**Background**

A fabricator of steel frames and brackets runs its own arc welding cells and repairs them with its own fitters. It needs a floor-mounted six-axis robot arm that carries the welding torch. About 400 arms a year are wanted. The maker is a machine builder with its own machine shop. It has no permanent moulds or dies for large parts, and its few fitters assemble by hand.

**Goals**

- Carry 6 kg at the tool face, with the load's centre of mass up to 100 mm ahead of that face and 50 mm off its axis.
- Carry a 10 kg wire feeder at the elbow as well.
- Reach 1405 mm from the waist axis to the wrist centre.
- Return to a taught point within ±0.1 mm.
- Turn at least 150° each way at the waist. The three main axes reach at least 140°/s, and the three wrist axes 300°/s.
- Hold its pose when the power fails, and still know its position after being unplugged.
- If a main axis runs into its end of travel at full speed, spoil only small parts that a fitter can change on site.
- Let a fitter change a failed motor and reset any axis to zero with hand tools.

**Constraints**

- Weld spatter and grinding dust; protection to IP54.
- Tool face to ISO 9409-1-31.5-4-M5.
- Existing floor plates: four M16 anchors on a 300 mm square. The foot must stay within a 400 mm square.
- Existing cabinet: 220 V, six motor outputs, 4.35 kW in all.
- No more than 160 kg, for the cell's hoist.

The designer's answer:

**What the stretched arm asks for**

The worst static case is the arm held out level with the torch and the feeder on it. I set the waist-to-shoulder offset at 180 mm, the upper arm at 590 and the forearm at 625, with the forearm axis 115 above the elbow. That reaches 180 + 590 + √(625² + 115²) = 1405 mm. My estimate for the shoulder is then about 380 Nm, of which the feeder makes some 75. The elbow needs about 130 Nm.

At the wrist, 59 N acts 204 mm from the bend axis, since the flange stands 98 mm out. That is 12 Nm, and 13 with the wrist's own weight. The forearm roll sees as much when the wrist is bent square. The flange roll sees 59 × 0.05 = 3 Nm.

**One-sided arm, motors on the other side**

A forked upper arm would need a second bearing at each joint, just where the motors want to be. I hang the arm on one side, 102 mm from the middle plane, and put the shoulder and elbow motors on their axes on the other side. The reducers' angular contact bearings carry the overhang.

The shoulder takes a 1.5 kW motor through a 121:1 cycloidal reducer. The motor gives 4.8 × 121 × 0.81 = 470 Nm, so the reducer's 412 Nm sets the limit. The elbow takes 750 W through 105:1, where the reducer's 167 Nm again sets the limit, and I rate the axis at 165 Nm.

The arm is a closed box of cast A356, about 105 × 80 mm at its waist with 7 mm walls. The drive's 1000 Nm peak puts roughly 15 MPa on it. Iron with the same walls would add about 13 kg at 0.3 m, some 40 Nm, and the shoulder has only 32 Nm to spare. The base and turret don't load the shoulder, so they are ductile iron, which also gives the motors and reducers strong threads.

**A waist with cables through its middle**

Nearly every cable must pass the waist. A loop outside would sweep through 330° among the fixtures, so the waist reducer is hollow and a steel tube with an acetal liner runs through it. The 1.5 kW motor must therefore drive from the side. A 25-tooth pinion straight onto the 54-tooth centre wheel would set the motor 59 mm off the axis and its edge 124 mm out. Forward it would hit the shoulder motor, which begins at 115; backward or sideways it would overhang the turret's drum, 110 mm in radius. A countershaft folds the train back, and the motor stands 14 mm from the axis. The ratio is 32.5 × 54/17 × 27/25 = 111.5, and I rate the axis at 420 Nm.

The price is two extra gear meshes with 0.06 mm of play each. At full reach they add up to 0.1 mm of lost motion. The gears are 16MnCr5, hobbed and case hardened.

**A slim wrist**

The forearm roll has a 400 W motor above the elbow axis and a 50:1 strain-wave unit, good for 33 Nm. Bend and flange roll get 100 W each. A motor in line with the bend reducer would stick out at least 48 + 96 = 144 mm to one side. I lay both motors crosswise in the fork and bring the drive forward by toothed belts under two covers, so the wrist is 77 mm to either side.

The bend axis gives 0.32 × 1.5 × 51 × 0.7 = 17 Nm. The flange roll gives 0.32 × 50 × 0.7 = 11 Nm, through a mitre pair. The belts are HTD 5M, 9 mm wide. On a 20-tooth pulley the motor's 0.95 Nm peak pulls 0.95/0.0159 = 60 N. Slots in the motor plates set the tension. Bending the wrist also turns the flange train, and the controller has to take that out.

**Running into the ends**

The three main axes have steel stops with polyurethane buffers. At the shoulder and elbow, dowels take the blow and the screws only hold the blocks down. I estimate 46 kN for a full-speed shoulder crash. Two Ø12 dowels, 21 mm deep in the casting, then bear with 46,000/(2 × 12 × 21) = 91 MPa. In the steel blocks they stand only 9 mm deep, which makes 213 MPa, too near mild steel's 235, so the blocks, still mild steel in the model, need C45. Dowels also tip, and press harder at the mouths of their holes. That peak must be worked out, with the casting's temper, which the model doesn't name yet. The elbow's 13 kN on one Ø10 dowel gives 62 MPa. At the waist the 200 J is too much for a 15 mm buffer, so the stop post yields at its 18 mm neck and is replaced. The fork's throat limits the wrist bend. The two roll axes have no hard stop.

**How the pieces are made**

For 400 a year without dies, sand castings suit the six large hollow pieces. Welding up the turret's gear rooms, cable room and motor seats would take many plates and still need the same machining. The castings mostly have 1° of draft and 2.5 mm of stock on machined faces. In all but the upper arm, the cores leave room for cables. Shafts and caps are turned. The wrist covers are milled from 6061. The connector box and harness hood are laser cut and folded from 2 mm sheet. Stop blocks are cut or milled from steel, and the dowel pairs at the waist and shoulder are reamed in one set-up, because both pins must share the blow. Motors, reducers, bearings, belts, mitre gears, seals and connectors are bought.

**Cables**

The harness lies in the base in a spiral of one and a half turns, which winds and opens with the waist, and then climbs the tube. The cables for the four outer axes leave the turret through a hood and loop past the shoulder and elbow outside, in a fabric wrap against spatter. Taking them through those joints would need hollow reducers and motors set aside, as at the waist. The wrist's own cables roll in a U-shaped loop round the forearm shaft. Earth wires bond the links up to the forearm.

**Building and mending it**

The turret is built with its gears and waist reducer, set on the base and bolted from below. The waist motor follows, then the shoulder drive, the arm, the elbow built on the bench, the forearm and the wrist. The harness is drawn in before the box is closed.

Each motor comes out outward once its screws are undone, the two wrist motors after hatch, cover and belt. The back cover's screws are reached from the front, so the bend motor needs both covers off. The shoulder and elbow input gears come out with their motors through the seals. Pins set the first five axes to zero, Ø8 at the main joints and Ø4 at the next two. For the last, a notch in the flange is lined up with one in the housing behind it.

**Check against the brief**

- Payload and feeder: met on estimated masses, except at the shoulder, where it isn't shown yet. The shoulder needs 380 of 412 Nm, the elbow 130 of 165, the forearm roll 13 of 33, the bend 13 of 17 and the flange roll 3 of 11. The shoulder's 8% is the thinnest margin. The harness and the torch's hoses must fit into it too, so they must be added to the sum and the first arm weighed. Over 412 Nm, it needs a larger reducer.
- Reach: met, 1405 mm.
- Repeatability ±0.1 mm: to be tested. Lost motion at the waist is the main doubt. The reducers' own comes on top of the gears' and must be added up first. If the total is too much, the gears must be ground, and the reducers chosen, for less play.
- Travel and speed: met. The waist turns ±165°, for ±150° asked. The main axes do 160, 160 and 180°/s, for 140, and the wrist 340, 340 and 550°/s, for 300. The shoulder and elbow motors then run at about 3230 and 3150 rpm and the two smallest at 4340 and 4580, above their rated 3000 but under their limit of 5000.
- Power failure: to be tested. Every motor has a brake, and the shoulder's must hold about 380/121 = 3.1 Nm. The supplier has to give the brakes' ratings. Two lithium cells in the base's box back up the encoders.
- Crash at full speed: to be tested on all three axes, once the load on the dowel holes and the rotors' shock through the reducers are worked out. Buffers, and at the waist the post, are the parts to renew.
- Motor change and zero setting with hand tools: met by the layout, but the arm must be held while a shoulder or elbow motor is out, and the torch taken off before any motor further out, because its brake goes with it. The cell's hoist holds the arm, with a 1 t round sling, which must come with each robot and isn't among the model's parts yet. The axes that still work first bring the forearm level, and for the shoulder motor to the side to which the upper arm leans. The sling goes round the forearm's neck, at least 0.34 m from the elbow axis, where the collar keeps it from slipping off. It then carries about 130/0.34 = 380 N for the elbow and 380/(0.59 + 0.34) = 410 N for the shoulder, some 42 kg on a hoist that lifts 160. It must be taut before the motor's screws are undone. Before release, this hold must be tried on both joints with torch and feeder on.
- IP54: to be tested. Gaskets, O-rings, seals and grommets close the openings.
- Tool face and anchors: met. The flange has four M5 threads on 31.5 mm. The foot has four 18 mm holes on a 300 mm square, and is 360 mm square where 400 is allowed.
- Supply: met. 2 × 1.5 + 0.75 + 0.4 + 2 × 0.1 = 4.35 kW, all that the cabinet has.
- Mass: about 143 of 160 kg by estimate (base 40, turret 62, arm 18, elbow 13, forearm 7, wrist 3), so met if the castings come out as drawn.

Some weak spots stay open. The outside loops reach nearly 0.3 m from the middle plane and can snag, so the buyer must say whether the fixtures leave that room. A damaged lead must be drawn through its whole run. If the controller loses count on the forearm roll, nothing solid protects its cable loop, so that axis needs a stop, which isn't drawn yet. The belts' ratings and the small motors' allowed shaft load still need the suppliers' word. The large castings' edges are broken by hand, to 0.5 mm by a note on their drawings, and the model shows them sharp.

design.py (build123d, millimetres) builds the pieces and their assembly, and ends with product, the parts list, where each made piece names the folder of its shop programs. Its other words: bodies: what moves as one, the first standing still; joins: how the copies of a body hold; joints: a tree, each at 0 in the pose drawn; couples: gears, screws, belts and cables; cables: drawn only; order: each copy with the way it comes from, and how far; show: about six seconds of the product at work; stands: false if it is held, hung or bolted down; mounted: what a wall, door or bench holds; carries: the load of its use; yearly: how many are made in a year; spec: the ratings, loads, sizes and flows of such a product; drives: what moves each axis; tools: tool points with their payload; unit: two parts of one bought reducer or screw; tolerances: datums, sizes and fits that matter, by piece. Part 1 of 6:

FILE: design.py
"""Six-axis arc welding robot, 6 kg payload, 1405 mm reach. The arm points to -x, the motors stand on the -y side."""
import math
from functools import cache
from typing import NamedTuple

from build123d import *


# ---------------------------------------------------------------- axes
SHOULDER_OFFSET, SHOULDER_HEIGHT = 180, 415
UPPER_ARM, ELBOW_OFFSET, FOREARM, WRIST = 590, 115, 625, 98
TURRET_LEVEL = 235  # underside of the turret's flange
ARM_SIDE = 102  # from the middle plane to the upper arm's two hub faces

# ---------------------------------------------------------------- shop sizes
DRAFT, STOCK, LEAD = 1, 2.5, 0.5  # casting draft, machining stock, lead-in chamfer
SLIDE, WIDE_SLIDE = 0.02, 0.08  # a pilot is SLIDE under its bore, WIDE_SLIDE if it is large or holds only screws
GRIP, LIGHT_GRIP, EASE = 0.01, 0.006, 0.01  # every ball bearing is C3, and tight on one ring only (the miniature ones lightly); its other ring slides with EASE
END_FLOAT = 0.2  # of a shaft, between the shoulders of its two seats
RING_LEAD, RING_SLOPE = 0.8, 20  # the mouth of a bore that an O-ring enters is wider than the ring, and 2.2 long
PITCH = {3: 0.5, 4: 0.7, 5: 0.8, 6: 1, 8: 1.25, 10: 1.5, 12: 1.75, 14: 2}
TAP_DRILL = {3: 2.5, 4: 3.3, 5: 4.2, 6: 5, 8: 6.8, 10: 8.5, 12: 10.2, 14: 12}
CLEARANCE = {3: 3.4, 4: 4.5, 5: 5.5, 6: 6.6, 8: 9, 10: 11, 12: 13.5, 14: 15.5}
CAP_HEAD = {3: 5.5, 4: 7, 5: 8.5, 6: 10, 8: 13, 10: 16, 12: 18, 14: 21}
COUNTERBORE = {3: 6.5, 4: 8, 5: 10, 6: 11, 8: 15, 10: 18, 12: 20, 14: 24}
SUNK_HEAD = 2.24  # ISO 10642 head, in diameters
CLINCH_HOLE = {3: 4.2, 4: 5.4, 5: 6.4}
PORT, PORT_PITCH, PORT_PLUG = 10, 1, 8  # DIN 906 M10 x 1
EARTH_SCREW = 4
REAMING = 0.2  # a reamed hole is drilled this much smaller
STOP_DOWEL = 9
ZERO_PIN, SMALL_ZERO_PIN = 8, 4  # the fitter's pins that set the axes to zero
X, Y, Z = Vector(1, 0, 0), Vector(0, 1, 0), Vector(0, 0, 1)
O = Vector(0, 0, 0)
RELIEF = "relief"


# ---------------------------------------------------------------- features
class Holes(NamedTuple):
    """Like holes in one face. at: their mouths; out: the face's normal; head: a counterbore's diameter and depth."""
    at: list
    out: Vector
    d: float
    depth: float
    kind: str = "drilled"  # drilled, reamed or tapped
    through: bool = True
    head: tuple = None
    sunk: float = 0
    passage: float = 0  # a grease port has a fine thread, and is drilled on this deep
    beyond: float = 1  # the drill goes this far past a blind reamer

    @property
    def pitch(self):
        return PORT_PITCH if self.passage else PITCH[self.d]

    @property
    def drill(self):
        return self.d - PORT_PITCH if self.passage else TAP_DRILL[self.d] if self.kind == "tapped" else self.d - REAMING * (self.kind == "reamed")

    @property
    def drill_depth(self):
        return self.passage or self.depth + (0 if self.through or self.kind == "drilled" else 3 * self.pitch if self.kind == "tapped" else self.beyond)


class Seat(NamedTuple):
    """A stepped bore: (diameter, depth below the face) from the widest step inward, each with a lead-in unless it is a RELIEF."""
    at: Vector
    out: Vector
    steps: list
    lead: float = LEAD
    slope: float = 45  # of the lead-in, from the axis


class Gland(NamedTuple):
    """An O-ring's groove in a flat face; ring: its bore. The cord is squeezed by a quarter."""
    at: Vector
    out: Vector
    ring: float
    cord: float = 1

    @property
    def depth(self):
        return 0.75 * self.cord

    @property
    def walls(self):
        return self.ring - 0.4 * self.cord, self.ring + 2.4 * self.cord


def tapped(at, out, size, depth, through=False):
    return Holes(list(at), out, size, depth, "tapped", through)


def reamed(at, out, size, depth, through=True):
    return Holes(list(at), out, size, depth, "reamed", through)


def dowel_holes(at, out, dowel, through=0):
    """A dowel (diameter, length) stands half in each piece; through: the thickness of a piece that is reamed right through."""
    return reamed(at, out, dowel[0], through or dowel[1] / 2 + 1, bool(through))


def shank_holes(at, out, pin, through=0):
    """The same for a diamond pin's shank."""
    return dowel_holes(at, out, (pin[2], pin[1]), through)


def stop_dowels(at, out, dowel):
    """A stop's dowel stands STOP_DOWEL deep in the steel block, and with the rest of its length in the casting."""
    return reamed(at, out, dowel[0], dowel[1] - STOP_DOWEL + 0.5, False)


def grease_ports(at, out, passage):
    return Holes(list(at), out, PORT, PORT_PLUG + 3, "tapped", False, passage=passage)


def passing(at, out, size, depth, head=0, sunk=False):
    return Holes(list(at), out, CLEARANCE[size], depth, head=(COUNTERBORE[size], head) if head else None, sunk=SUNK_HEAD * size if sunk else 0)


def polar(radius, angle):
    return radius * math.cos(math.radians(angle)), radius * math.sin(math.radians(angle))


def around(centre, axis, pcd, angles):
    """Points on a bolt circle. About z the angles run from x to y, about y from x to z, about x from y to z."""
    u, v = (X, Y) if axis.Z else (X, Z) if axis.Y else (Y, Z)
    return [centre + u * a + v * b for a, b in (polar(pcd / 2, angle) for angle in angles)]


def evenly(count, first=0):
    return [first + 360 * k / count for k in range(count)]


def shifted(points, by):
    return [p + by for p in points]


def frame(at, out):
    """A plane at a point whose z is out; its x is the product's x, or y where out lies along x."""
    return Plane(at, x_dir=Y if abs(out.X) > 0.99 else X - out * out.X, z_dir=out)


def side(y):
    """The sketch plane of a side view: its x and y are the product's x and z."""
    return Plane.XZ.offset(-y)


def rounded(points):
    """A face from corners (x, y) or (x, y, corner radius)."""
    corners, edges, ends = [Vector(p[0], p[1]) for p in points], [], []
    for k, p in enumerate(corners):
        radius = points[k][2] if len(points[k]) > 2 else 0
        a, b = (corners[k - 1] - p).normalized(), (corners[(k + 1) % len(corners)] - p).normalized()
        half = math.radians(a.get_angle(b)) / 2
        run = radius / math.tan(half)
        ends.append((p + a * run, p + b * run))
        if radius:
            edges.append(Edge.make_three_point_arc(p + a * run, p + (a + b).normalized() * (radius / math.sin(half) - radius), p + b * run))
    edges += [Edge.make_line(p[1], q[0]) for p, q in zip(ends, ends[1:] + ends[:1]) if (p[1] - q[0]).length > 1e-6]
    return upright(Face(Wire(edges)))


def lines(*points):
    return [Edge.make_line(p, q) for p, q in zip(points, points[1:])]


def upright(face):
    return face if face.normal_at().Z > 0 else -face


def disc(d, at=(0, 0)):
    return Face(Wire.make_circle(d / 2, Plane((*at, 0))))


def oblong(x0, x1, y0, y1, radius=0):
    return rounded([(x0, y0, radius), (x1, y0, radius), (x1, y1, radius), (x0, y1, radius)])


def oval(length, width, at=(0, 0), angle=0):
    return Pos(*at) * Rot(0, 0, angle) * stadium(length - width, width / 2)


def stadium(span, r):
    a, b = span / 2, -span / 2
    return upright(Face(Wire([Edge.make_line((b, -r), (a, -r)), Edge.make_three_point_arc((a, -r), (a + r, 0), (a, r)), Edge.make_line((a, r), (b, r)), Edge.make_three_point_arc((b, r), (b - r, 0), (b, -r))])))


def sector(inner, outer, first, last, radius=0):
    """Part of a ring about the origin, between two angles."""
    arcs = [Edge.make_three_point_arc(*(polar(r, a) for a in (first, (first + last) / 2, last))) for r in (inner, outer)]
    face = upright(Face(Wire([*arcs, *(Edge.make_line(polar(inner, a), polar(outer, a)) for a in (first, last))])))
    return face.fillet_2d(radius, face.vertices()) if radius else face


def prism(face, plane, amount, draft=0):
    """A face, laid on a plane and drawn along its normal; the draft narrows it on the way."""
    solid = Solid.extrude(face, Z * amount)
    if draft:
        flanks = [f for f in solid.faces() if abs(f.normal_at().Z) < 0.5]
        solid = solid.draft(flanks, Plane(O, z_dir=Z * amount), draft)
    return plane * solid


def drawn(face, y0, y1, parting=0, draft=DRAFT):
    """A side outline drawn to both sides of a parting plane, with draft."""
    return prism(face, side(parting), parting - y0, draft).fuse(prism(face, side(parting), parting - y1, draft)).solid()


def spun(profile, at=O, out=Z):
    """A solid of revolution from corners (diameter, height) or (diameter, height, chamfer), or (diameter, height, -radius)."""
    corners, points = [Vector(p[0] / 2, p[1]) for p in profile], []
    for k, p in enumerate(corners):
        cut = profile[k][2] if len(profile[k]) > 2 else 0
        if cut > 0:
            points += [tuple(p + (corners[n % len(corners)] - p).normalized() * cut)[:2] for n in (k - 1, k + 1)]
        else:
            points.append((p.X, p.Y, -cut))
    return frame(at, out) * Solid.revolve(Plane.XZ * rounded(points), 360, Axis.Z)


def rod(d, start, way, length):
    return Solid.make_cylinder(d / 2, length, frame(start, way))


def cut(*solids):
    add(list(solids), mode=Mode.SUBTRACT)


def drill(*sets):
    """Cuts sets of holes: blind ones end in the drill's point, threads stand at their major diameter."""
    for holes in sets:
        top = 0.01
        mouth = [(holes.head[0], top), (holes.head[0], -holes.head[1]), (holes.d, -holes.head[1])] if holes.head else [(holes.sunk, top), (holes.sunk, 0), (holes.d, (holes.d - holes.sunk) / 2)] if holes.sunk else [(holes.d, top)]
        if holes.through:
            foot = [(holes.d, -holes.depth - top), (0, -holes.depth - top)]
        else:
            foot = [(holes.d, -holes.depth)] + [(holes.drill, -holes.depth), (holes.drill, -holes.drill_depth)] * (holes.kind != "drilled") + [(0, -holes.drill_depth - 0.3 * holes.drill)]
        tool = spun([(0, top), *mouth, *foot])
        cut(*(frame(p, holes.out).location * tool for p in holes.at))


def bore(*seats):
    for seat in seats:
        profile, level = [(0, 2 * STOCK), (seat.steps[0][0] + 2 * seat.lead, 2 * STOCK)], 0
        for d, depth, *relief in seat.steps:
            profile += [(d, level), (d, -depth)] if relief else [(d + 2 * seat.lead, level), (d, level - seat.lead / math.tan(math.radians(seat.slope))), (d, -depth)]
            level = -depth
        cut(spun([*profile, (0, level)], seat.at, seat.out))


def groove(*glands):
    for gland in glands:
        inside, outside = gland.walls
        cut(spun([(inside, 1), (outside, 1), (outside, -gland.depth), (inside, -gland.depth)], gland.at, gland.out))


def face_off(outline, plane, height=2 * STOCK):
    """Machines away what stands above a plane within an outline."""
    cut(prism(outline, plane, height))


def edges_at(shape, axis, level):
    return shape.edges().filter_by(lambda e: all(abs((e @ t).dot(axis) - level) < 1e-4 for t in (0, 0.3, 0.7, 1)))


def blunt(solid, axis, radius, *levels):
    """Rounds the edges that lie at these levels along an axis."""
    return solid.fillet(radius, [e for level in levels for e in edges_at(solid, axis, level)])


def crossing(a, ra, b, rb, hand):
    """Where two circles cross, to the left (1) or right (-1) of the line between their centres."""
    span = (b - a).length
    along = (ra * ra - rb * rb + span * span) / (2 * span)
    way = (b - a) / span
    return a + way * along + Vector(-way.Y, way.X) * hand * math.sqrt(ra * ra - along * along)


def arc_chain(circles):
    """A closed outline of tangent arcs (centre, radius), anticlockwise; hollow arcs have a negative radius."""
    touch = [a + (b - a) * (ra / (ra - rb)) for (a, ra), (b, rb) in zip(circles, circles[1:] + circles[:1])]
    arcs = []
    for (centre, r), p, q in zip(circles, touch[-1:] + touch, touch):
        start, end = (math.degrees(math.atan2((v - centre).Y, (v - centre).X)) for v in (p, q))
        sweep = (end - start) % 360 if r > 0 else -((start - end) % 360)
        arcs.append(Edge.make_three_point_arc(p, centre + Vector(*polar(abs(r), start + sweep / 2)), q))
    return upright(Face(Wire(arcs)))


# ================================================================ bought units: catalogue sizes
class Servo(NamedTuple):
    frame: float
    body: float  # from the flange face to the encoder
    length: float
    flange: float
    pilot: float
    pilot_height: float
    pcd: float
    screw: int
    shaft: float
    shaft_length: float
    key: float
    encoder: float


SERVO_130 = Servo(130, 147, 196, 15, 110, 5, 145, 8, 22, 55, 6, 93)
SERVO_80 = Servo(80, 118, 150, 8, 70, 3, 90, 6, 19, 35, 6, 76)
SERVO_60 = Servo(60, 66, 128, 7, 50, 3, 70, 5, 14, 30, 5, 56)
SERVO_40 = Servo(40, 74, 96, 6, 30, 2.5, 46, 4, 8, 25, 3, 38)


class Cycloid(NamedTuple):
    """Heights count from the case's mounting face toward the output, the pilot's away from it."""
    flange: float
    flange_height: float
    body: float  # the case's pilot
    pilot_height: float
    output: float  # height of the output face
    carrier: float
    case_pcd: float
    case_screw: int
    case_count: int
    output_pcd: float
    output_screw: int
    output_count: int
    spigot: float
    bore: float
    dowel: tuple  # clocks the output; it stands on +x, on the bolt circle


DOWEL_4, DOWEL_10, LONG_DOWEL_10, DOWEL_12 = (4, 12), (10, 20), (10, 30), (12, 30)  # ISO 2338
# A reducer's spigot centres the next link, so the pin that clocks it is a diamond pin, relieved along the radius
SHORT_DIAMOND_4, DIAMOND_4, DIAMOND_8, DIAMOND_10 = (4, 8, 3), (4, 12, 3), (8, 20, 6), (10, 20, 6)  # head, length and shank
RV_WAIST = Cycloid(190, 24, 160, 10, 57, 128, 175, 8, 12, 98, 12, 8, 70, 52, DIAMOND_10)  # hollow shaft
RV_SHOULDER = Cycloid(190, 24, 160, 10, 52, 128, 175, 8, 16, 88, 14, 6, 56, 26, DIAMOND_10)  # size 40E
RV_ELBOW = Cycloid(145, 20, 124, 10, 40, 98, 134, 6, 16, 62, 10, 6, 40, 20, DIAMOND_8)  # size 20E
SPIGOT_HEIGHT = 4
CORNERS = evenly(4, 45)


def case_angles(unit):
    return evenly(unit.case_count, 180 / unit.case_count)


def output_angles(unit):
    return evenly(unit.output_count, 180 / unit.output_count)


# bore, outside, width
B686, B688, B6901, B6003, B6810, B6816 = (6, 13, 5), (8, 16, 5), (12, 24, 6), (17, 35, 10), (50, 65, 7), (80, 100, 10)
O_CORD, O_GROOVE_DEPTH, O_GROOVE_WIDTH = 2, 1.5, 2.8  # squeezed by a quarter
TUBE_SEAL, SHOULDER_SEAL, ELBOW_SEAL, ROLL_SEAL, BEND_SEAL, CROSS_SEAL = (40, 52, 7), (35, 47, 7), (30, 42, 7), (80, 100, 7), (8, 14, 4), (8, 18, 5)

# ================================================================ base; origin on the floor, on J1
FOOT, FOOT_HEIGHT, FOOT_RELIEF, FOOT_PAD = 360, 23, 4, 120
FOOT_SIDE = [(180, -160), (180, -135), (153, -96, 14), (153, -55), (166, 0, 150), (153, 55), (153, 96, 14), (180, 135), (180, 160)]
ANCHOR_SQUARE, ANCHOR_HOLE = 300, 18  # M16 anchors
DRUM, DRUM_TOP, DRUM_WALL = 270, 229, 11  # the drum tapers by its draft
NECK_DEPTH = 45  # the turret's neck reaches this far below its flange, into the base
DECK_TOP = TURRET_LEVEL - NECK_DEPTH - RV_WAIST.output
DECK_THICKNESS, DECK_PAD, DECK_HOLE = 20, 136, 44
DECK_UNDER = DECK_TOP - DECK_THICKNESS
BOSS_FACE, BOSS_FRONT, BOSS_HALF, BOSS_TOP = 143, 100, 73, 165  # the boss that carries the waist stop and the adapter
BOSS_STOCK, BOSS_INSIDE, BOSS_FACE_LOW = 5.5, 112, 104  # its face is milled from this height up
WINDOW_WIDTH, WINDOW_LOW, WINDOW_HIGH = 70, 45, 95  # cable way
ADAPTER_FRONT, ADAPTER_LOW, ADAPTER_SCREW_X, ADAPTER_SCREW_Z = 113, 31, 121, (48, 148)
STOP_SCREWS, STOP_DOWEL_PLACES = [(s * 22, z) for s in (-1, 1) for z in (123, 151)], [(s * 46, 137) for s in (-1, 1)]  # y and z
ZERO_ANGLE, ZERO_FACE, ZERO_HALF, ZERO_DEPTH, ZERO_LOW, ZERO_TOP = -22.5, 132, 18, 14, 217, 233
ZERO_SCREW_SPAN, ZERO_SCREW_Z = 22, 223
DRAIN, DRAIN_X, DRAIN_LEVEL, DRAIN_RIB_HALF = 8, -55, 121.5, 11  # the waist reducer's grease leaves through the deck
WATER_WAY_Y, WATER_WAY_LENGTH = 64, 48  # water that gets in under the turret's flange runs off the deck, and out behind the adapter
BASE_COVER, BASE_COVER_THICKNESS, BASE_COVER_PCD = 288, 2.5, 274  # sunk in the underside; it shuts the base, and the J1 harness lies on it
BASE_FLOOR = FOOT_RELIEF + BASE_COVER_THICKNESS

ANCHOR_HOLES = Holes([Vector(x, y, FOOT_HEIGHT) for x in (-ANCHOR_SQUARE / 2, ANCHOR_SQUARE / 2) for y in (-ANCHOR_SQUARE / 2, ANCHOR_SQUARE / 2)], Z, ANCHOR_HOLE, FOOT_HEIGHT)
FLOOR_DOWELS = reamed([Vector(a * 166, b * 130, 0) for a in (-1, 1) for b in (-1, 1)], -Z, 8, FOOT_HEIGHT)
DECK_HOLES = passing(around(Z * DECK_UNDER, Z, RV_WAIST.output_pcd, output_angles(RV_WAIST)), -Z, RV_WAIST.output_screw, DECK_THICKNESS)
DECK_DOWEL = dowel_holes([Vector(RV_WAIST.output_pcd / 2, 0, DECK_UNDER)], -Z, RV_WAIST.dowel, DECK_THICKNESS)
BASE_EARTH = tapped([Vector(*polar(63, 45), DECK_UNDER)], -Z, EARTH_SCREW, 9)
DECK_SEAT = Seat(Z * DECK_TOP, Z, [(RV_WAIST.spigot, SPIGOT_HEIGHT + 1), (DECK_HOLE, DECK_THICKNESS + 1)])
TUBE_PCD, TUBE_SCREWS = 58, evenly(4)
TUBE_TAPS = tapped(around(Z * DECK_UNDER, Z, TUBE_PCD, TUBE_SCREWS), -Z, 4, 9)
BASE_COVER_SEAT = Seat(Z * FOOT_RELIEF, -Z, [(BASE_COVER + 1, BASE_COVER_THICKNESS, RELIEF)])
BASE_COVER_TAPS = tapped(around(Z * BASE_FLOOR, Z, BASE_COVER_PCD, evenly(6, 30)), -Z, 3, 7)
ADAPTER_TAPS = [tapped([Vector(ADAPTER_SCREW_X, s * BOSS_HALF, z) for z in ADAPTER_SCREW_Z], Y * s, 5, 10) for s in (-1, 1)]
STOP_TAPS = tapped([Vector(BOSS_FACE, y, z) for y, z in STOP_SCREWS], X, 12, 20)
STOP_DOWELS = dowel_holes([Vector(BOSS_FACE, y, z) for y, z in STOP_DOWEL_PLACES], X, DOWEL_12)
ZERO_WAY = Vector(*polar(1, ZERO_ANGLE))
ZERO_TAPS = tapped([ZERO_WAY * ZERO_FACE + Z.cross(ZERO_WAY) * s * ZERO_SCREW_SPAN / 2 + Z * ZERO_SCREW_Z for s in (-1, 1)], ZERO_WAY, 4, 9)


def drum_at(z):
    """The drum's diameter at a height."""
    return DRUM + 2 * ((FOOT_HEIGHT + DRUM_TOP) / 2 - z) * math.tan(math.radians(DRAFT))


DECK_DRAIN = Holes([Vector(DRAIN_X, 0, DECK_TOP)], Z, DRAIN, DECK_TOP - DRAIN_LEVEL, through=False)
WATER_WAY = Holes([Vector(BOSS_FACE, WATER_WAY_Y, DECK_TOP)], X, DRAIN, WATER_WAY_LENGTH, through=False)
DRAIN_MOUTH = -round(drum_at(DRAIN_LEVEL) / 2 + 0.1, 1)
WAIST_OUTLET = grease_ports([Vector(DRAIN_MOUTH, 0, DRAIN_LEVEL)], -X, DRAIN_X + DRAIN / 2 + 1 - DRAIN_MOUTH)


def foot_outline():
    return rounded([(*tuple(Vector(p[0], p[1]).rotate(Axis.Z, turn))[:2], *p[2:]) for turn in evenly(4) for p in FOOT_SIDE])


def base_window(more=0):
    return oblong(-WINDOW_WIDTH / 2 - more, WINDOW_WIDTH / 2 + more, WINDOW_LOW - more, WINDOW_HIGH + more, 12 + more)


def boss_flank(s):
    """What is milled off one side of the boss, seen from behind."""
    return oblong(*sorted((s * BOSS_HALF, s * (BOSS_HALF + 22))), FOOT_HEIGHT + 1, BOSS_TOP + 25, 10.5)


FLAT_FOOT = ZERO_LOW - 4  # of the flat for the zero block


def wall_plane(way, level):
    return Plane(way * level, x_dir=Z.cross(way), z_dir=way)


DRUM_INSIDE = drum_at(DECK_TOP) - 2 * DRUM_WALL


@cache
def base_skin():
    with BuildPart() as skin:
        add(blunt(prism(foot_outline(), Plane.XY.offset(FOOT_RELIEF), FOOT_HEIGHT - FOOT_RELIEF, DRAFT), Z, 1.5, FOOT_HEIGHT))
        pad = (foot_outline() & oblong(FOOT_PAD - 2, FOOT, FOOT_PAD - 2, FOOT, 12)).face()
        add([prism(Rot(0, 0, turn) * pad, Plane.XY.offset(FOOT_RELIEF), -FOOT_RELIEF - STOCK, 8) for turn in evenly(4)])
        add(spun([(0, FOOT_RELIEF), (DRUM + 11, FOOT_RELIEF), (DRUM + 11, FOOT_HEIGHT), (drum_at(FOOT_HEIGHT), FOOT_HEIGHT, -3), (drum_at(DRUM_TOP), DRUM_TOP + STOCK), (0, DRUM_TOP + STOCK)]))
        add(prism(oblong(BOSS_FRONT, BOSS_FACE + BOSS_STOCK, -BOSS_HALF - 4.5, BOSS_HALF + 4.5, 3), Plane.XY.offset(FOOT_RELIEF), BOSS_TOP - FOOT_RELIEF, DRAFT))
        upper_room = spun([(0, DECK_TOP + STOCK), (DECK_PAD, DECK_TOP + STOCK), (DECK_PAD + 10, DECK_TOP - 3), (DRUM_INSIDE - 4, DECK_TOP - 3, -6), (DRUM_INSIDE, DRUM_TOP + 3), (0, DRUM_TOP + 3)])
        ribs = [prism(Rot(0, 0, turn) * oblong(108, 130, -22, 22, 6), Plane.XY.offset(DECK_TOP - 5), DRUM_TOP - DECK_TOP + 10, DRAFT) for turn in (180, ZERO_ANGLE)]  # one feeds the deck, one carries the zero block
        backing = prism(oblong(BOSS_INSIDE, BOSS_FACE, -BOSS_HALF, BOSS_HALF), Plane.XY.offset(DECK_TOP - 5), BOSS_TOP - DECK_TOP + 5, DRAFT)  # for the stop's screws
        cut(upper_room.cut(*ribs, backing))
    return skin.part


def base_room(below=1):
    """The hollow under the deck, with the cable way through it, and a rib round the grease's way out."""
    pad, way = DECK_UNDER - STOCK, DECK_HOLE - 2 * STOCK
    room = spun([(0, -below), (DRUM_INSIDE + 5, -below), (DRUM_INSIDE + 8, FOOT_RELIEF), (DRUM_INSIDE + 3, DECK_UNDER + 3, -6), (DECK_PAD + 10, DECK_UNDER + 3), (DECK_PAD, pad), (way, pad), (way - 1, DECK_TOP + STOCK + below), (0, DECK_TOP + STOCK + below)])
    return room.cut(prism(oblong(DRAIN_MOUTH, DRAIN_X, -DRAIN_RIB_HALF, DRAIN_RIB_HALF), Plane.XY.offset(pad), DECK_THICKNESS))


def make_base():
    with BuildPart() as base:
        add(base_skin())
        cut(base_room())
        face_off(disc(2 * FOOT), frame(O, -Z))
        face_off(disc(FOOT), frame(Z * DRUM_TOP, Z))
        face_off(disc(DECK_PAD + 12), frame(Z * DECK_TOP, Z))
        face_off(disc(DECK_PAD + 12), frame(Z * DECK_UNDER, -Z))
        bore(DECK_SEAT, BASE_COVER_SEAT)
        cut(prism(base_window(), Plane.YZ.offset(BOSS_FRONT), BOSS_FACE + BOSS_STOCK - BOSS_FRONT))
        face_off(oblong(-BOSS_HALF - 10, BOSS_HALF + 10, BOSS_FACE_LOW, BOSS_TOP + 10), Plane.YZ.offset(BOSS_FACE), BOSS_STOCK)
        for s in (-1, 1):
            face_off(boss_flank(s), Plane.YZ.offset(ADAPTER_FRONT - 1), BOSS_FACE + BOSS_STOCK - ADAPTER_FRONT + 2)
        face_off(oblong(-45, 45, FLAT_FOOT, DRUM_TOP + 15), wall_plane(ZERO_WAY, ZERO_FACE))
        drill(ANCHOR_HOLES, FLOOR_DOWELS, DECK_HOLES, DECK_DOWEL, BASE_EARTH, TUBE_TAPS, BASE_COVER_TAPS, *ADAPTER_TAPS, STOP_TAPS, STOP_DOWELS, ZERO_TAPS, DECK_DRAIN, WAIST_OUTLET, WATER_WAY)
    return base.part


BASE_COVER_HOLES = passing(shifted(BASE_COVER_TAPS.at, -Z * BASE_FLOOR), -Z, 3, BASE_COVER_THICKNESS, sunk=True)


def make_base_cover():
    with BuildPart() as cover:
        extrude(disc(BASE_COVER), amount=BASE_COVER_THICKNESS)
        drill(BASE_COVER_HOLES)
    return cover.part


# ================================================================ turret; origin on J1, in its flange's underside
SHOULDER = Vector(-SHOULDER_OFFSET, 0, SHOULDER_HEIGHT - TURRET_LEVEL)
SKIRT, SKIRT_EDGE, SKIRT_ROOT = 310, 6, 10
TURRET_DRUM, TURRET_WALL, TURRET_FLAT, FLAT_LOW = 220, 8, 92, 100
HOUSING, HOUSING_BACK, REDUCER_FACE = 194, -45, ARM_SIDE - RV_SHOULDER.output
SHOULDER_MOTOR_FACE, SHOULDER_RECESS, RECESS_BEVEL = -35, 137, 3
NECK_HALVES = [(2, 64), (50, 50), (100, 41)]  # height and half width of the neck under the shoulder
RIM_RADIUS, RIM_EDGE, CHIN_EDGE = 104, 3, 10
RIM_LINE = [(-101, 248), (-45, 184, 0), (18, 127, 210), (116, 96)]
FLOOR_UNDER, FLOOR_TOP, GEAR_ROOM = -14, 11, 144  # the floor lies over the skirt, and drains through the outlet
TUBE_COLLAR, TUBE_COLLAR_BORE, TUBE_COLLAR_TOP, TUBE_END = 60, 44, 15, 4  # a collar stands round the cable tube's end; the bush in it covers the tube's seal
MOTOR_PAD_TOP, MOTOR_PAD_UNDER, MOTOR_PAD_BACK, WELL_FRONT = 135, 113, 72, -82.5
GEAR_MODULE, PINION_TEETH, WHEEL_TEETH, COUNTER_TEETH, CENTRE_TEETH = 1.5, 25, 27, 17, 54
COUNTERSHAFT_X = -GEAR_MODULE * (COUNTER_TEETH + CENTRE_TEETH) / 2
WAIST_MOTOR_X = COUNTERSHAFT_X + GEAR_MODULE * (PINION_TEETH + WHEEL_TEETH) / 2
TOWER_FLOOR, TOWER_ROOM, WHEEL_ROOM, COUNTER_BOSS = 68, 104, 47, 50
OUTLET_HALF, OUTLET_HIGH = 37, 52  # cable way
TROUGH_FLOOR, CEILING_BREAK, CEILING_END = 123, 42, (104, 88)  # a roof shuts the drum round the motor's pad, and falls to the back with the rim
ROOF_HOLE_X, ROOF_BOSS, ROOF_BOSS_UNDER, ROOF_GROMMET_LEVEL = 87, 36, 86, 101  # for the J1 motor's cables
TOP_BLOCK = (-195, -165, 293)
SIDE_PAD, SIDE_PAD_AT, SIDE_PAD_HOLES, PAD_FACE, PAD_EDGE = (78, 32), (-24, 115), 50, 99, 2.5
UPRIGHT_PAD, UPRIGHT_PAD_AT, UPRIGHT_PAD_FACE = (60, 20), (-54, 145), 96  # the shoulder's dog passes over it
LIFT_PAD_X, LIFT_PAD_Y, LIFT_PAD_TOP = 60, 122, 14
ARC_INNER, ARC_OUTER, ARC_FIRST, ARC_LAST, ARC_SEAT = 98, 126, 252, 325, 98  # the shoulder's stop
ARC_BOSS, ARC_SCREWS = (270, 320), (285, 312)
ARC_DOWEL_ANGLES = (277, 302.5)
HOOD_FRONT, HOOD_BACK, HOOD_HALF, HOOD_TOP, HOOD_SCREW_X, HOOD_SCREW_Y = 104, 147, 42, 55, 132, 24
DOG_PAD_FRONT, DOG_PAD_BACK, DOG_PAD_HALF, DOG_PAD_TOP = -165, -134, 70, 11
DOG_SCREWS, DOG_DOWEL_PLACES = around(O, Z, 324, (158, 164.5, 195.5, 202)), around(O, Z, 316, (170, 190))
LIP_END, LIP_HALF, BACK_PAD, BACK_PAD_HALF = 161, 30, (111.5, 74, 91), 15
HOOD_PAD_FRONT, HOOD_SEAT = 112, 12
CLAMP_PLATE_SCREWS = [(117, s * 20) for s in (-1, 1)]
GREASE_WAY_AT, GREASE_WAY_BOSS = Vector(-47, 28, FLOOR_UNDER), 24

WAIST_SEAT = Seat(Z * -NECK_DEPTH, -Z, [(RV_WAIST.body, RV_WAIST.pilot_height + 1)], RING_LEAD, RING_SLOPE)
CENTRE_SEAT = Seat(Z * FLOOR_UNDER, -Z, [(B6810[1] + EASE, B6810[2] + END_FLOAT), (B6810[1] - 5, B6810[2] + 2, RELIEF), (TUBE_SEAL[1], B6810[2] + 2 + TUBE_SEAL[2]), (TUBE_COLLAR_BORE, TUBE_COLLAR_TOP - FLOOR_UNDER, RELIEF)])
COUNTER_SEAT_LOW = Seat(Vector(COUNTERSHAFT_X, 0, FLOOR_UNDER), -Z, [(B6003[1] + EASE, B6003[2] + 4)])
COUNTER_SEAT_HIGH = Seat(Vector(COUNTERSHAFT_X, 0, TOWER_FLOOR), Z, [(B6003[1] + EASE, B6003[2] + END_FLOAT)])
WAIST_MOTOR_SEAT = Seat(Vector(WAIST_MOTOR_X, 0, MOTOR_PAD_TOP), Z, [(SERVO_130.pilot, 8)])
SHOULDER_SEAT = Seat(SHOULDER + Y * REDUCER_FACE, Y, [(RV_SHOULDER.body, RV_SHOULDER.pilot_height + 1)], RING_LEAD, RING_SLOPE)
SHOULDER_SEAL_SEAT = Seat(SHOULDER + Y * (SHOULDER_MOTOR_FACE + 7), -Y, [(SHOULDER_SEAL[1], SHOULDER_SEAL[2] + 3), (SHOULDER_SEAL[0] + 5, 15, RELIEF)])
SHOULDER_MOTOR_SEAT = Seat(SHOULDER + Y * SHOULDER_MOTOR_FACE, -Y, [(SERVO_130.pilot, 7)])
WAIST_TAPS = tapped(around(Z * -NECK_DEPTH, Z, RV_WAIST.case_pcd, case_angles(RV_WAIST)), -Z, RV_WAIST.case_screw, 18)
WAIST_MOTOR_TAPS = tapped(around(WAIST_MOTOR_SEAT.at, Z, SERVO_130.pcd, CORNERS), Z, SERVO_130.screw, MOTOR_PAD_TOP - MOTOR_PAD_UNDER, True)
SHOULDER_TAPS = tapped(around(SHOULDER_SEAT.at, Y, RV_SHOULDER.case_pcd, case_angles(RV_SHOULDER)), Y, RV_SHOULDER.case_screw, 18)
SHOULDER_MOTOR_TAPS = tapped(around(SHOULDER_MOTOR_SEAT.at, Y, SERVO_130.pcd, CORNERS), -Y, SERVO_130.screw, 17)
ARC_TAPS = tapped(around(SHOULDER + Y * ARC_SEAT, Y, ARC_INNER + ARC_OUTER, ARC_SCREWS), Y, 8, 17)
ARC_DOWELS = stop_dowels(around(SHOULDER + Y * ARC_SEAT, Y, ARC_INNER + ARC_OUTER, ARC_DOWEL_ANGLES), Y, DOWEL_12)
WAIST_GREASE = grease_ports([Vector(SIDE_PAD_AT[0] + s * SIDE_PAD_HOLES / 2, -PAD_FACE, SIDE_PAD_AT[1]) for s in (-1, 1)], -Y, 64)  # inlet, and vent for the first fill
GREASE_WAY = Holes([GREASE_WAY_AT], -Z, 12, TOWER_FLOOR + 2 - FLOOR_UNDER)  # from the pinion's room down to the reducer's
DOG_TAPS = tapped(DOG_SCREWS, -Z, 8, DOG_PAD_TOP, True)
DOG_DOWELS = dowel_holes(DOG_DOWEL_PLACES, -Z, DOWEL_10, DOG_PAD_TOP)
WAIST_ZERO_HOLE = reamed([ZERO_WAY * (ZERO_FACE + ZERO_DEPTH / 2)], -Z, ZERO_PIN, SKIRT_ROOT - 1)
LIFT_TAPS = tapped([Vector(a * LIFT_PAD_X, b * LIFT_PAD_Y, 0) for a in (-1, 1) for b in (-1, 1)], -Z, 10, LIFT_PAD_TOP, True)  # for lifting eyes
HOOD_TAPS = tapped([Vector(HOOD_SCREW_X, s * HOOD_SCREW_Y, 0) for s in (-1, 1)], -Z, 5, HOOD_SEAT, True)
CLAMP_PLATE_TAPS = tapped([Vector(x, y, -1) for x, y in CLAMP_PLATE_SCREWS], -Z, 5, HOOD_SEAT + 1, True)
TURRET_EARTH = tapped([Vector(117, -33, -1)], -Z, EARTH_SCREW, HOOD_SEAT + 1, True)  # under the hood
CHIN_WAY, CABLE_HOLE = Vector(-1, 0, -1).normalized(), 20
CHIN_HOLE = SHOULDER + CHIN_WAY * (HOUSING / 2 - 1) + CHIN_WAY.cross(Y) * 102  # cored, for the J2 motor's cables
ROOF_SEAT = Seat(Vector(ROOF_HOLE_X, 0, ROOF_GROMMET_LEVEL + 9), Z, [(CABLE_HOLE + 5, 9, RELIEF), (CABLE_HOLE, ROOF_GROMMET_LEVEL + 10 - ROOF_BOSS_UNDER, RELIEF)])
SHOULDER_GREASE = grease_ports([Vector(-SHOULDER_OFFSET, 5, TOP_BLOCK[2])], Z, 38)


def neck_plan(half, blend=25):
    """The neck from above: two flanks that blend into the drum."""
    core = TURRET_DRUM / 2 - 2
    centre = Vector(-math.sqrt((core + blend) ** 2 - (half + blend) ** 2), half + blend)
    touch = centre * (core / (core + blend))
    start = centre - Y * blend
    middle = centre + ((start + touch) / 2 - centre).normalized() * blend
    flank = [Edge.make_line((-290, half), start), Edge.make_three_point_arc(start, middle, touch)]
    return upright(Face(Wire([*flank, Edge.make_line(touch, (touch.X, -touch.Y)), *(e.mirror(Plane.XZ) for e in flank), Edge.make_line((-290, -half), (-290, half))])))


def turret_profile():
    """The turret from the side: a 45 degree chin, and a rim that sweeps down from the shoulder."""
    centre = Vector(SHOULDER.X, SHOULDER.Z)
    top, end = (centre + Vector(*polar(RIM_RADIUS, a)) for a in (86, 41))
    chin = centre + Vector(*polar(HOUSING / 2 - 1, 225))
    rim = rounded([(chin.X + chin.Y - 1, 1), (116, 1), RIM_LINE[-1], RIM_LINE[-2], (end.X, end.Y), (top.X, top.Y), (centre.X, centre.Y), (chin.X, chin.Y)])
    crest = Face(Wire([Edge.make_three_point_arc(end, centre + Vector(*polar(RIM_RADIUS, 63)), top), Edge.make_line(top, end)]))
    return (rim + upright(crest)).face()


def flat_scoop(s, half, low):
    """What the flat on one side takes off the drum."""
    return prism(rounded([(s * half, 320), (s * half, low - 17, 18), (s * (half + 30), low - 25), (s * (half + 30), 320)]), Plane.YZ.offset(-130), 260)


def turret_drum(top=300):
    """One half of the drum round the J1 motor, with its flat and its round rim."""
    with BuildPart() as drum:
        add(rod(TURRET_DRUM, O, Z, top))
        cut(flat_scoop(1, TURRET_FLAT, FLAT_LOW))
        fillet(drum.edges().filter_by(lambda e: 70 < e.center().Z < top - 1 and e.center().Y > TURRET_FLAT - 1 and abs(Vector(e.center().X, e.center().Y).length - TURRET_DRUM / 2) < 0.01), 10)
        add(prism(turret_profile(), side(0), -120, DRAFT), mode=Mode.INTERSECT)
        rim = drum.faces().filter_by(lambda f: f.normal_at().Z > 0.5 and f.center().Z > FLAT_LOW)
        fillet([e for e in Shell(rim).edges() if e.center().Y > 1 and sum(e in f.edges() for f in rim) == 1], RIM_EDGE)
    return drum.part


def turret_neck(top=300):
    with BuildPart() as neck:
        add(Solid.make_loft([(Pos(0, 0, z) * neck_plan(half)).outer_wire() for z, half in NECK_HALVES]))
        add(prism(neck_plan(NECK_HALVES[-1][1]), Plane.XY.offset(NECK_HALVES[-1][0]), top - NECK_HALVES[-1][0]))
        add(drawn(turret_profile(), -120, 120), mode=Mode.INTERSECT)
        fillet(neck.edges().filter_by(lambda e: e.center().X < -135 and abs((e % 0.5).X + (e % 0.5).Z) < 0.1 and abs((e % 0.5).Y) < 0.5), CHIN_EDGE)
    return neck.part


@cache
def turret_skin():
    with BuildPart() as skin:
        add(turret_drum())
        mirror(about=Plane.XZ)
        add(turret_neck())
        # shoulder housing, with the motor's recess
        slope = math.tan(math.radians(DRAFT))
        add(spun([(0, HOUSING_BACK), (HOUSING + 2 * HOUSING_BACK * slope, HOUSING_BACK, -8), (HOUSING, 0), (HOUSING - 2 * REDUCER_FACE * slope, REDUCER_FACE - 1), (HOUSING - 5, REDUCER_FACE - 0.5), (HOUSING - 5.5, REDUCER_FACE + STOCK), (0, REDUCER_FACE + STOCK)], SHOULDER, Y))
        cut(prism(Pos(SHOULDER.X, SHOULDER.Z) * motor_recess(SHOULDER_RECESS + 4, 26), side(HOUSING_BACK - 1), HOUSING_BACK - 1 - SHOULDER_MOTOR_FACE + STOCK, 20))
        cut(prism(Pos(SHOULDER.X, SHOULDER.Z) * motor_recess(SHOULDER_RECESS + 6 + 2 * RECESS_BEVEL, 29), side(HOUSING_BACK - 1), -RECESS_BEVEL - 1.5, 52))
        add(prism(motor_pad(), Plane.XY.offset(FLAT_LOW), MOTOR_PAD_TOP + STOCK - FLAT_LOW))
        add(blunt(drawn(oblong(*TOP_BLOCK[:2], SHOULDER.Z + 88, TOP_BLOCK[2], 3), -20, 30), Y, 2, -20, 30))
        add(drawn(Pos(SHOULDER.X, SHOULDER.Z) * sector(ARC_INNER - 1, ARC_OUTER + 2, *ARC_BOSS, 5), -1, ARC_SEAT + STOCK))
        # flange, neck and pads
        add(spun([(0, -NECK_DEPTH - STOCK), (RV_WAIST.flange, -NECK_DEPTH - STOCK), (RV_WAIST.flange, -2.5, -2), (SKIRT, 1.5, -1), (SKIRT, SKIRT_EDGE + 1, -3), (TURRET_DRUM, SKIRT_ROOT), (0, SKIRT_ROOT)]))
        add(drawn(oblong(HOOD_PAD_FRONT + 1, HOOD_BACK - 1, 4, HOOD_SEAT + STOCK, 2), -HOOD_HALF, HOOD_HALF))
        for a in (-1, 1):
            add(drawn(oblong(a * LIFT_PAD_X - 19, a * LIFT_PAD_X + 19, 1, LIFT_PAD_TOP + 2, 5), -LIFT_PAD_Y - 12, LIFT_PAD_Y + 12))
        add(drawn(oblong(DOG_PAD_FRONT, DOG_PAD_BACK, -STOCK - 1, DOG_PAD_TOP, 2), -DOG_PAD_HALF, DOG_PAD_HALF))
        add(drawn(oblong(HOOD_SCREW_X, LIP_END, 0.5, SKIRT_EDGE - 0.5, 1.5), -LIP_HALF, LIP_HALF))
        add(drawn(oblong(TURRET_DRUM / 2 - 6, *BACK_PAD, 1.5), -BACK_PAD_HALF, BACK_PAD_HALF))
        add(blunt(prism(oval(*SIDE_PAD, SIDE_PAD_AT), side(-70), PAD_FACE - 70, DRAFT), Y, PAD_EDGE, -PAD_FACE))
        add(blunt(prism(oval(*UPRIGHT_PAD, UPRIGHT_PAD_AT, 90), side(70), 70 - UPRIGHT_PAD_FACE, DRAFT), Y, PAD_EDGE, UPRIGHT_PAD_FACE))
    return skin.part


def motor_recess(size, corner):
    h = size / 2
    return rounded([(a * u, b * v, 11) for a, b, pair in ((1, 1, 1), (-1, 1, -1), (-1, -1, 1), (1, -1, -1)) for u, v in [(h, h - corner / 2), (h - corner / 2, h)][::pair]])

@cache
def turret_well(top=310):
    """The dry room that the cables cross (the drum round the gear tower, the neck and the outlet), and the trough over its roof."""
    with BuildPart() as well:
        add(rod(TURRET_DRUM - 2 * TURRET_WALL, Z * FLOOR_TOP, Z, top - FLOOR_TOP))
        cut(*(flat_scoop(s, TURRET_FLAT - TURRET_WALL, FLAT_LOW - TURRET_WALL) for s in (-1, 1)))
        cut(prism(oblong(-130, WELL_FRONT, -100, 100), Plane.XY.offset(MOTOR_PAD_UNDER - 30), top))
        neck = rounded([(-60, SKIRT_ROOT + 2), (-138, SKIRT_ROOT + 2, 6), (-205, 79, 3), (-150, 79, 30), (-100, 105, 6), (-60, 60)])
        add(prism(neck, side(-33), -66))
        add(rod(CABLE_HOLE, CHIN_HOLE - CHIN_WAY * 12, CHIN_WAY, 32))
        outlet = rounded([(-OUTLET_HALF, FLOOR_TOP), (OUTLET_HALF, FLOOR_TOP), (OUTLET_HALF, OUTLET_HIGH, 6), (-OUTLET_HALF, OUTLET_HIGH, 6)])
        add(prism(outlet, Plane.YZ.offset(85), HOOD_PAD_FRONT - 85))
        motor, shaft = Vector(WAIST_MOTOR_X, 0, 0), Vector(COUNTERSHAFT_X, 0, 0)
        cut(rod(COUNTER_BOSS, shaft, Z, TOWER_FLOOR), rod(GREASE_WAY_BOSS, GREASE_WAY_AT, Z, TOWER_FLOOR - FLOOR_UNDER), rod(TUBE_COLLAR, O, Z, TUBE_COLLAR_TOP))
        cut(spun([(0, TOWER_FLOOR - 7), (TOWER_ROOM + 14, TOWER_FLOOR - 7, -10), (TOWER_ROOM + 14, MOTOR_PAD_UNDER + 1), (0, MOTOR_PAD_UNDER + 1)], motor))
        cut(spun([(0, TOWER_FLOOR - 12), (WHEEL_ROOM + 14, TOWER_FLOOR - 12, -4), (WHEEL_ROOM + 14, MOTOR_PAD_UNDER + 1), (0, MOTOR_PAD_UNDER + 1)], shaft))
        roof = rounded([(-120, MOTOR_PAD_UNDER), (CEILING_BREAK, MOTOR_PAD_UNDER), CEILING_END, (CEILING_END[0], TROUGH_FLOOR), (-120, TROUGH_FLOOR)])
        cut(prism(roof, side(-120), -240), rod(ROOF_BOSS, Vector(ROOF_HOLE_X, 0, ROOF_BOSS_UNDER), Z, MOTOR_PAD_UNDER - ROOF_BOSS_UNDER))
        cut(*(rod(PORT + 9, p, Y, WAIST_GREASE.passage + 6) for p in WAIST_GREASE.at))
        cut(prism(oblong(WELL_FRONT - 20, MOTOR_PAD_BACK, -MOTOR_PAD_BACK, MOTOR_PAD_BACK, 21), Plane.XY.offset(MOTOR_PAD_UNDER), MOTOR_PAD_TOP + STOCK - MOTOR_PAD_UNDER))
    return well.part


@cache
def turret_gear_rooms():
    """The greased rooms: over the waist reducer, round the countershaft and under the motor."""
    motor, shaft = Vector(WAIST_MOTOR_X, 0, 0), Vector(COUNTERSHAFT_X, 0, 0)
    with BuildPart() as rooms:
        low, pilot = -NECK_DEPTH - STOCK, -NECK_DEPTH + RV_WAIST.pilot_height - 1
        add(spun([(0, low), (RV_WAIST.body - 5, low), (RV_WAIST.body - 5, pilot), (GEAR_ROOM, pilot), (GEAR_ROOM, FLOOR_UNDER - STOCK), (TUBE_SEAL[0], FLOOR_UNDER - STOCK), (TUBE_SEAL[0], TUBE_COLLAR_TOP), (0, TUBE_COLLAR_TOP)]))
        add(rod(B6003[1] - 5, shaft + Z * (FLOOR_UNDER - 5), Z, TOWER_FLOOR - FLOOR_UNDER + 10))
        add(spun([(0, TOWER_FLOOR), (TOWER_ROOM, TOWER_FLOOR, -4), (TOWER_ROOM, MOTOR_PAD_TOP + STOCK), (0, MOTOR_PAD_TOP + STOCK)], motor))
        add(rod(WHEEL_ROOM, shaft + Z * TOWER_FLOOR, Z, MOTOR_PAD_TOP + STOCK - TOWER_FLOOR))
    return rooms.part


def shoulder_room(beyond=5):
    """The shoulder reducer's greased room."""
    mouth = RV_SHOULDER.body - 2 * STOCK
    return spun([(0, -13), (64, -13, -3), (72, -20, -3), (118, -20, -4), (126, -9, -3), (mouth - 3, -9, -6), (mouth, REDUCER_FACE + STOCK), (mouth - 2, REDUCER_FACE + beyond), (0, REDUCER_FACE + beyond)], SHOULDER, Y)


def motor_pad():
    return oblong(WELL_FRONT, MOTOR_PAD_BACK, -MOTOR_PAD_BACK, MOTOR_PAD_BACK, 21)


def hood_pad():
    return oblong(HOOD_PAD_FRONT, HOOD_BACK + 1, -HOOD_HALF - 2, HOOD_HALF + 2, 3)


def motor_seat_outline():
    return oblong(WELL_FRONT + 0.2, MOTOR_PAD_BACK + 1, -MOTOR_PAD_BACK - 1, MOTOR_PAD_BACK + 1, 21)


def make_turret():
    with BuildPart() as turret:
        add(turret_skin())
        cut(turret_well(), turret_gear_rooms(), shoulder_room())
        # underside
        face_off(disc(RV_WAIST.flange + 10), frame(WAIST_SEAT.at, -Z))
        face_off(disc(GEAR_ROOM), frame(CENTRE_SEAT.at, -Z), STOCK + 1)
        face_off(oblong(DOG_PAD_FRONT - 5, DOG_PAD_BACK + 0.5, -DOG_PAD_HALF - 5, DOG_PAD_HALF + 5), Plane.XY, -2 * STOCK)
        bore(WAIST_SEAT, CENTRE_SEAT, COUNTER_SEAT_LOW)
        # top
        face_off(motor_seat_outline(), Plane.XY.offset(MOTOR_PAD_TOP))
        face_off(hood_pad(), Plane.XY.offset(HOOD_SEAT))
        bore(WAIST_MOTOR_SEAT, COUNTER_SEAT_HIGH, ROOF_SEAT)
        # shoulder
        face_off(disc(HOUSING - 2), frame(SHOULDER_SEAT.at, Y), 30)
        face_off(Pos(SHOULDER.X, SHOULDER.Z) * sector(ARC_INNER - 12, ARC_OUTER + 12, ARC_BOSS[0] - 7, ARC_BOSS[1] + 7), side(ARC_SEAT), -2 * STOCK)
        face_off(Pos(SHOULDER.X, SHOULDER.Z) * motor_recess(SHOULDER_RECESS, 26), side(SHOULDER_MOTOR_FACE), 12)
        bore(SHOULDER_SEAT, SHOULDER_MOTOR_SEAT, SHOULDER_SEAL_SEAT)
        drill(WAIST_TAPS, WAIST_MOTOR_TAPS, SHOULDER_TAPS, SHOULDER_MOTOR_TAPS, ARC_TAPS, LIFT_TAPS, HOOD_TAPS, TURRET_EARTH, WAIST_GREASE, SHOULDER_GREASE)
        drill(ARC_DOWELS, CLAMP_PLATE_TAPS, GREASE_WAY, DOG_TAPS, DOG_DOWELS, WAIST_ZERO_HOLE)
    return turret.part


# ================================================================ upper arm; origin on J2, in the plane of its hub faces
ARM_LOW_RADIUS, ARM_HIGH_RADIUS = 86, 71
ARM_BACK_RADIUS, ARM_WAIST, ARM_WAIST_RADIUS, ARM_BLENDS = 3700, (-16, 313), 780, (400, 230)
ARM_INNER, ARM_PARTING, ARM_EDGE, ARM_WALL = 14, 42, 12, 7
ARM_CROWN = [(-90, 80), (250, 94), (665, 66)]  # height and thickness along the outer face
SHOULDER_SCOOP, ELBOW_SCOOP, ELBOW_STEP = (152, 74), (452, 70), (520, 54)  # where each ends, and its floor
SCOOP_INSET, SCOOP_SLOPE = 23, 20
HUB_THICKNESS, SHOULDER_HUB, ELBOW_HUB = 22, 140, 108
SHOULDER_CAP, ELBOW_CAP, CAP_RIM, CAP_SKIRT, CAP_LIP, CAP_RING_LEVEL = 124, 92, 3, 7, 7.6, 6.8
CAP_GLAND, CAP_LEAD, CAP_SLOPE = 1.7, 1, 30  # the caps' O-rings are squeezed by 15%, down a shallow lead-in
PRY_LENGTH, PRY_WIDTH, PRY_DEPTH, PRY_ANGLE = 11, 14, 2, 20  # two recesses let a blade under each cap's rim
VENT, VENT_HEIGHT = 3, 81  # the hollow breathes behind the shoulder's reducer, so warm air can't push the caps out
ARM_PADS = [((18, 94), -11, 92, 35), ((31, 210), 0, 98, 40), ((31, 410), 0, 98, 40), ((18, 497), 11, 88, 35)]  # place, lean, face, hole spacing
CLAMP_WIDTH, CLAMP_END = 28, 14
SHOULDER_DOG = (100, 131, 57, 95)  # radii and angles about J2
ELBOW_STOP = (78, 96, 250, 298)  # about J3
DOG_SEAT, ELBOW_STOP_SEAT = 12, -13
DOG_BACKING, DOG_BACKING_TOP = (-14, 100, 86, 132), 43  # solid behind the dog, for its screws and dowels
SHOULDER_LUG, ELBOW_LUG = (40, -97), (-76, UPPER_ARM + 32)  # zero marks
ELBOW_CENTRE = Z * UPPER_ARM
SHOULDER_DOG_SCREWS, ELBOW_STOP_SCREWS = (62.5, 89.5), (264, 284)
SHOULDER_DOG_DOWEL_ANGLES, ELBOW_STOP_DOWEL_ANGLE = (71.5, 80.5), 274

HUBS = ((O, RV_SHOULDER), (ELBOW_CENTRE, RV_ELBOW))
HUB_SEATS = [Seat(centre, -Y, [(unit.spigot, SPIGOT_HEIGHT + 1)]) for centre, unit in HUBS]
HUB_HOLES = [passing(around(centre, Y, unit.output_pcd, output_angles(unit)), -Y, unit.output_screw, HUB_THICKNESS) for centre, unit in HUBS]
HUB_DOWELS = [dowel_holes([centre + X * unit.output_pcd / 2], -Y, unit.dowel, HUB_THICKNESS) for centre, unit in HUBS]
CAP_SEATS = [Seat(centre + Y * floor, Y, [(cap - CAP_LIP, floor - HUB_THICKNESS)], CAP_LEAD, CAP_SLOPE) for centre, floor, cap in ((O, SHOULDER_SCOOP[1], SHOULDER_CAP), (ELBOW_CENTRE, ELBOW_STEP[1], ELBOW_CAP))]
PAD_TAPS = [tapped(around(Vector(x, level, z), Y, spacing, (lean, lean + 180)), Y, 6, 14) for (x, z), lean, level, spacing in ARM_PADS]
SHOULDER_DOG_TAPS = tapped(around(Y * DOG_SEAT, Y, sum(SHOULDER_DOG[:2]), SHOULDER_DOG_SCREWS), -Y, 8, 22)
SHOULDER_DOG_DOWELS = stop_dowels(around(Y * DOG_SEAT, Y, sum(SHOULDER_DOG[:2]), SHOULDER_DOG_DOWEL_ANGLES), -Y, DOWEL_12)
ELBOW_STOP_TAPS = tapped(around(ELBOW_CENTRE + Y * ELBOW_STOP_SEAT, Y, sum(ELBOW_STOP[:2]), ELBOW_STOP_SCREWS), -Y, 6, 17)
ELBOW_STOP_DOWEL = stop_dowels(around(ELBOW_CENTRE + Y * ELBOW_STOP_SEAT, Y, sum(ELBOW_STOP[:2]), [ELBOW_STOP_DOWEL_ANGLE]), -Y, LONG_DOWEL_10)
HUB_GREASE = grease_ports([centre + Y * HUB_THICKNESS for centre, unit in HUBS], Y, HUB_THICKNESS - SPIGOT_HEIGHT)  # outlets, and the key's way to the input gears' screws
ARM_EARTH = tapped([Vector(24, SHOULDER_SCOOP[1], 130)], Y, EARTH_SCREW, 8, True)._replace(head=(11, 1))
ARM_VENT = Holes([Vector(0, ARM_INNER, VENT_HEIGHT)], -Y, VENT, ARM_WALL + STOCK)
ARM_ZERO_HOLES = reamed([Vector(x, ARM_PARTING - 16, z) for x, z in (SHOULDER_LUG, ELBOW_LUG)], -Y, ZERO_PIN, 18)


def arm_outline(inset=0):
    low, high = Vector(0, 0), Vector(0, UPPER_ARM)
    waist = Vector(ARM_WAIST[0] - ARM_WAIST_RADIUS, ARM_WAIST[1])
    back = crossing(low, ARM_BACK_RADIUS - ARM_LOW_RADIUS, high, ARM_BACK_RADIUS - ARM_HIGH_RADIUS, 1)
    low_blend = crossing(waist, ARM_WAIST_RADIUS - ARM_BLENDS[0], low, ARM_BLENDS[0] + ARM_LOW_RADIUS, 1)
    high_blend = crossing(waist, ARM_WAIST_RADIUS - ARM_BLENDS[1], high, ARM_BLENDS[1] + ARM_HIGH_RADIUS, -1)
    circles = [(low, ARM_LOW_RADIUS), (back, ARM_BACK_RADIUS), (high, ARM_HIGH_RADIUS), (high_blend, -ARM_BLENDS[1]), (waist, -ARM_WAIST_RADIUS), (low_blend, -ARM_BLENDS[0])]
    return arc_chain([(centre, r - inset) for centre, r in circles])


def arm_scoop(reach, floor, corner):
    """A recess in the outer face, from one hub to the edge of its reach."""
    depth = 100 - floor
    outline = (arm_outline(SCOOP_INSET - depth * math.tan(math.radians(SCOOP_SLOPE))) & reach).face()
    outline = outline.fillet_2d(corner, outline.vertices().filter_by(lambda v: reach.outer_wire().distance_to(v) < 1e-3))
    return blunt(prism(outline, side(100), depth, SCOOP_SLOPE), Y, 4, floor)


@cache
def arm_skin():
    with BuildPart() as skin:
        add(drawn(arm_outline(), ARM_INNER, 100, ARM_PARTING))
        with BuildSketch(Plane.YZ) as crown:
            with BuildLine():
                ThreePointArc(*((y, z) for z, y in ARM_CROWN))
                Polyline(ARM_CROWN[-1][::-1], (110, ARM_CROWN[-1][0]), (110, ARM_CROWN[0][0]), ARM_CROWN[0][::-1])
            make_face()
        extrude(crown.sketch, amount=120, both=True, mode=Mode.SUBTRACT)
        outer = skin.faces().filter_by(GeomType.CYLINDER).sort_by(SortBy.AREA)[-1]
        fillet([*outer.edges(), *edges_at(skin.part, Y, ARM_INNER)], ARM_EDGE)
        cut(arm_scoop(oblong(-200, 200, -200, SHOULDER_SCOOP[0] + 4), SHOULDER_SCOOP[1], 44))
        cut(arm_scoop(oblong(-200, 200, ELBOW_SCOOP[0] - 6, UPPER_ARM + 200), ELBOW_SCOOP[1], 38))
        cut(arm_scoop(oval(400, 2 * (UPPER_ARM - ELBOW_STEP[0] + 8), (0, ELBOW_STEP[0] - 8 + 200), 90), ELBOW_STEP[1], 24))
        for at, lean, level, spacing in ARM_PADS:
            add(prism(oval(spacing + 2 * CLAMP_END + 8, CLAMP_WIDTH + 8, at, lean), side(level - 24), -24 - STOCK, 5))
        for centre, d in ((O, SHOULDER_HUB), (ELBOW_CENTRE, ELBOW_HUB)):
            add(spun([(0, -STOCK), (d, -STOCK), (d + 4, ARM_INNER + 2), (0, ARM_INNER + 2)], centre, Y))
        add(prism(sector(SHOULDER_DOG[0] - 3, SHOULDER_DOG[1] + 3, SHOULDER_DOG[2] - 1, SHOULDER_DOG[3] + 1, 5), side(ARM_PARTING), ARM_PARTING - DOG_SEAT + STOCK, DRAFT))
        add(prism(Pos(0, UPPER_ARM) * sector(ELBOW_STOP[0] - 1, ELBOW_STOP[1] + 6, ELBOW_STOP[2] + 2, ELBOW_STOP[3] - 4, 5), side(ARM_PARTING), ARM_PARTING - ELBOW_STOP_SEAT + STOCK, DRAFT))
        for (x, z), centre in ((SHOULDER_LUG, O), (ELBOW_LUG, ELBOW_CENTRE)):
            way = (Vector(x, z - centre.Z)).normalized()
            tip, across = Vector(x, z) + way * 17, Vector(-way.Y, way.X)
            lug = rounded([(tip.X, tip.Y, 9), *(tuple(tip - way * 52 + across * s * 32)[:2] for s in (1, -1))])
            add(drawn(lug, ARM_PARTING - 16, ARM_PARTING + 2, ARM_PARTING))
    return skin.part


@cache
def arm_room():
    """The hollow, still closed over both hubs."""
    under = ARM_INNER + ARM_WALL
    roof = [(-100, under), (680, under), (680, ELBOW_STEP[1] - 8), (ELBOW_STEP[0] - 4, ELBOW_STEP[1] - 8, 8), (ELBOW_STEP[0] - 18, ELBOW_SCOOP[1] - 7, 8), (ELBOW_SCOOP[0] - 6, ELBOW_SCOOP[1] - 7, 8), (ELBOW_SCOOP[0] - 28, 82, 8),
            (300, 87, 900), (SHOULDER_SCOOP[0] + 28, 86, 8), (SHOULDER_SCOOP[0] + 6, SHOULDER_SCOOP[1] - 8, 8), (-100, SHOULDER_SCOOP[1] - 8)]
    with BuildPart() as room:
        add(prism(arm_outline(ARM_WALL + 1), side(under), under - 100))
        add(prism(rounded([(p[1], p[0], *p[2:]) for p in roof]), Plane.YZ.offset(-120), 240), mode=Mode.INTERSECT)
        fillet([e for e in room.edges() if abs((e % 0.5).Y) < 0.99 and not (e.geom_type == GeomType.LINE and abs((e % 0.5).X) > 0.99)], 6)
    return room.part


def arm_cores():
    wells = [rod(seat.steps[-1][0] - 2 * STOCK, Vector(seat.at.X, HUB_THICKNESS + STOCK, seat.at.Z), Y, 100) for seat in CAP_SEATS]
    hubs = [rod(d - 8, centre, Y, HUB_THICKNESS + STOCK) for centre, d in ((O, SHOULDER_HUB), (ELBOW_CENTRE, ELBOW_HUB))]
    backing = blunt(prism(oblong(*DOG_BACKING, 5), side(ARM_INNER), ARM_INNER - DOG_BACKING_TOP), Y, 3, DOG_BACKING_TOP)
    return arm_room().cut(*hubs, backing).fuse(*wells)
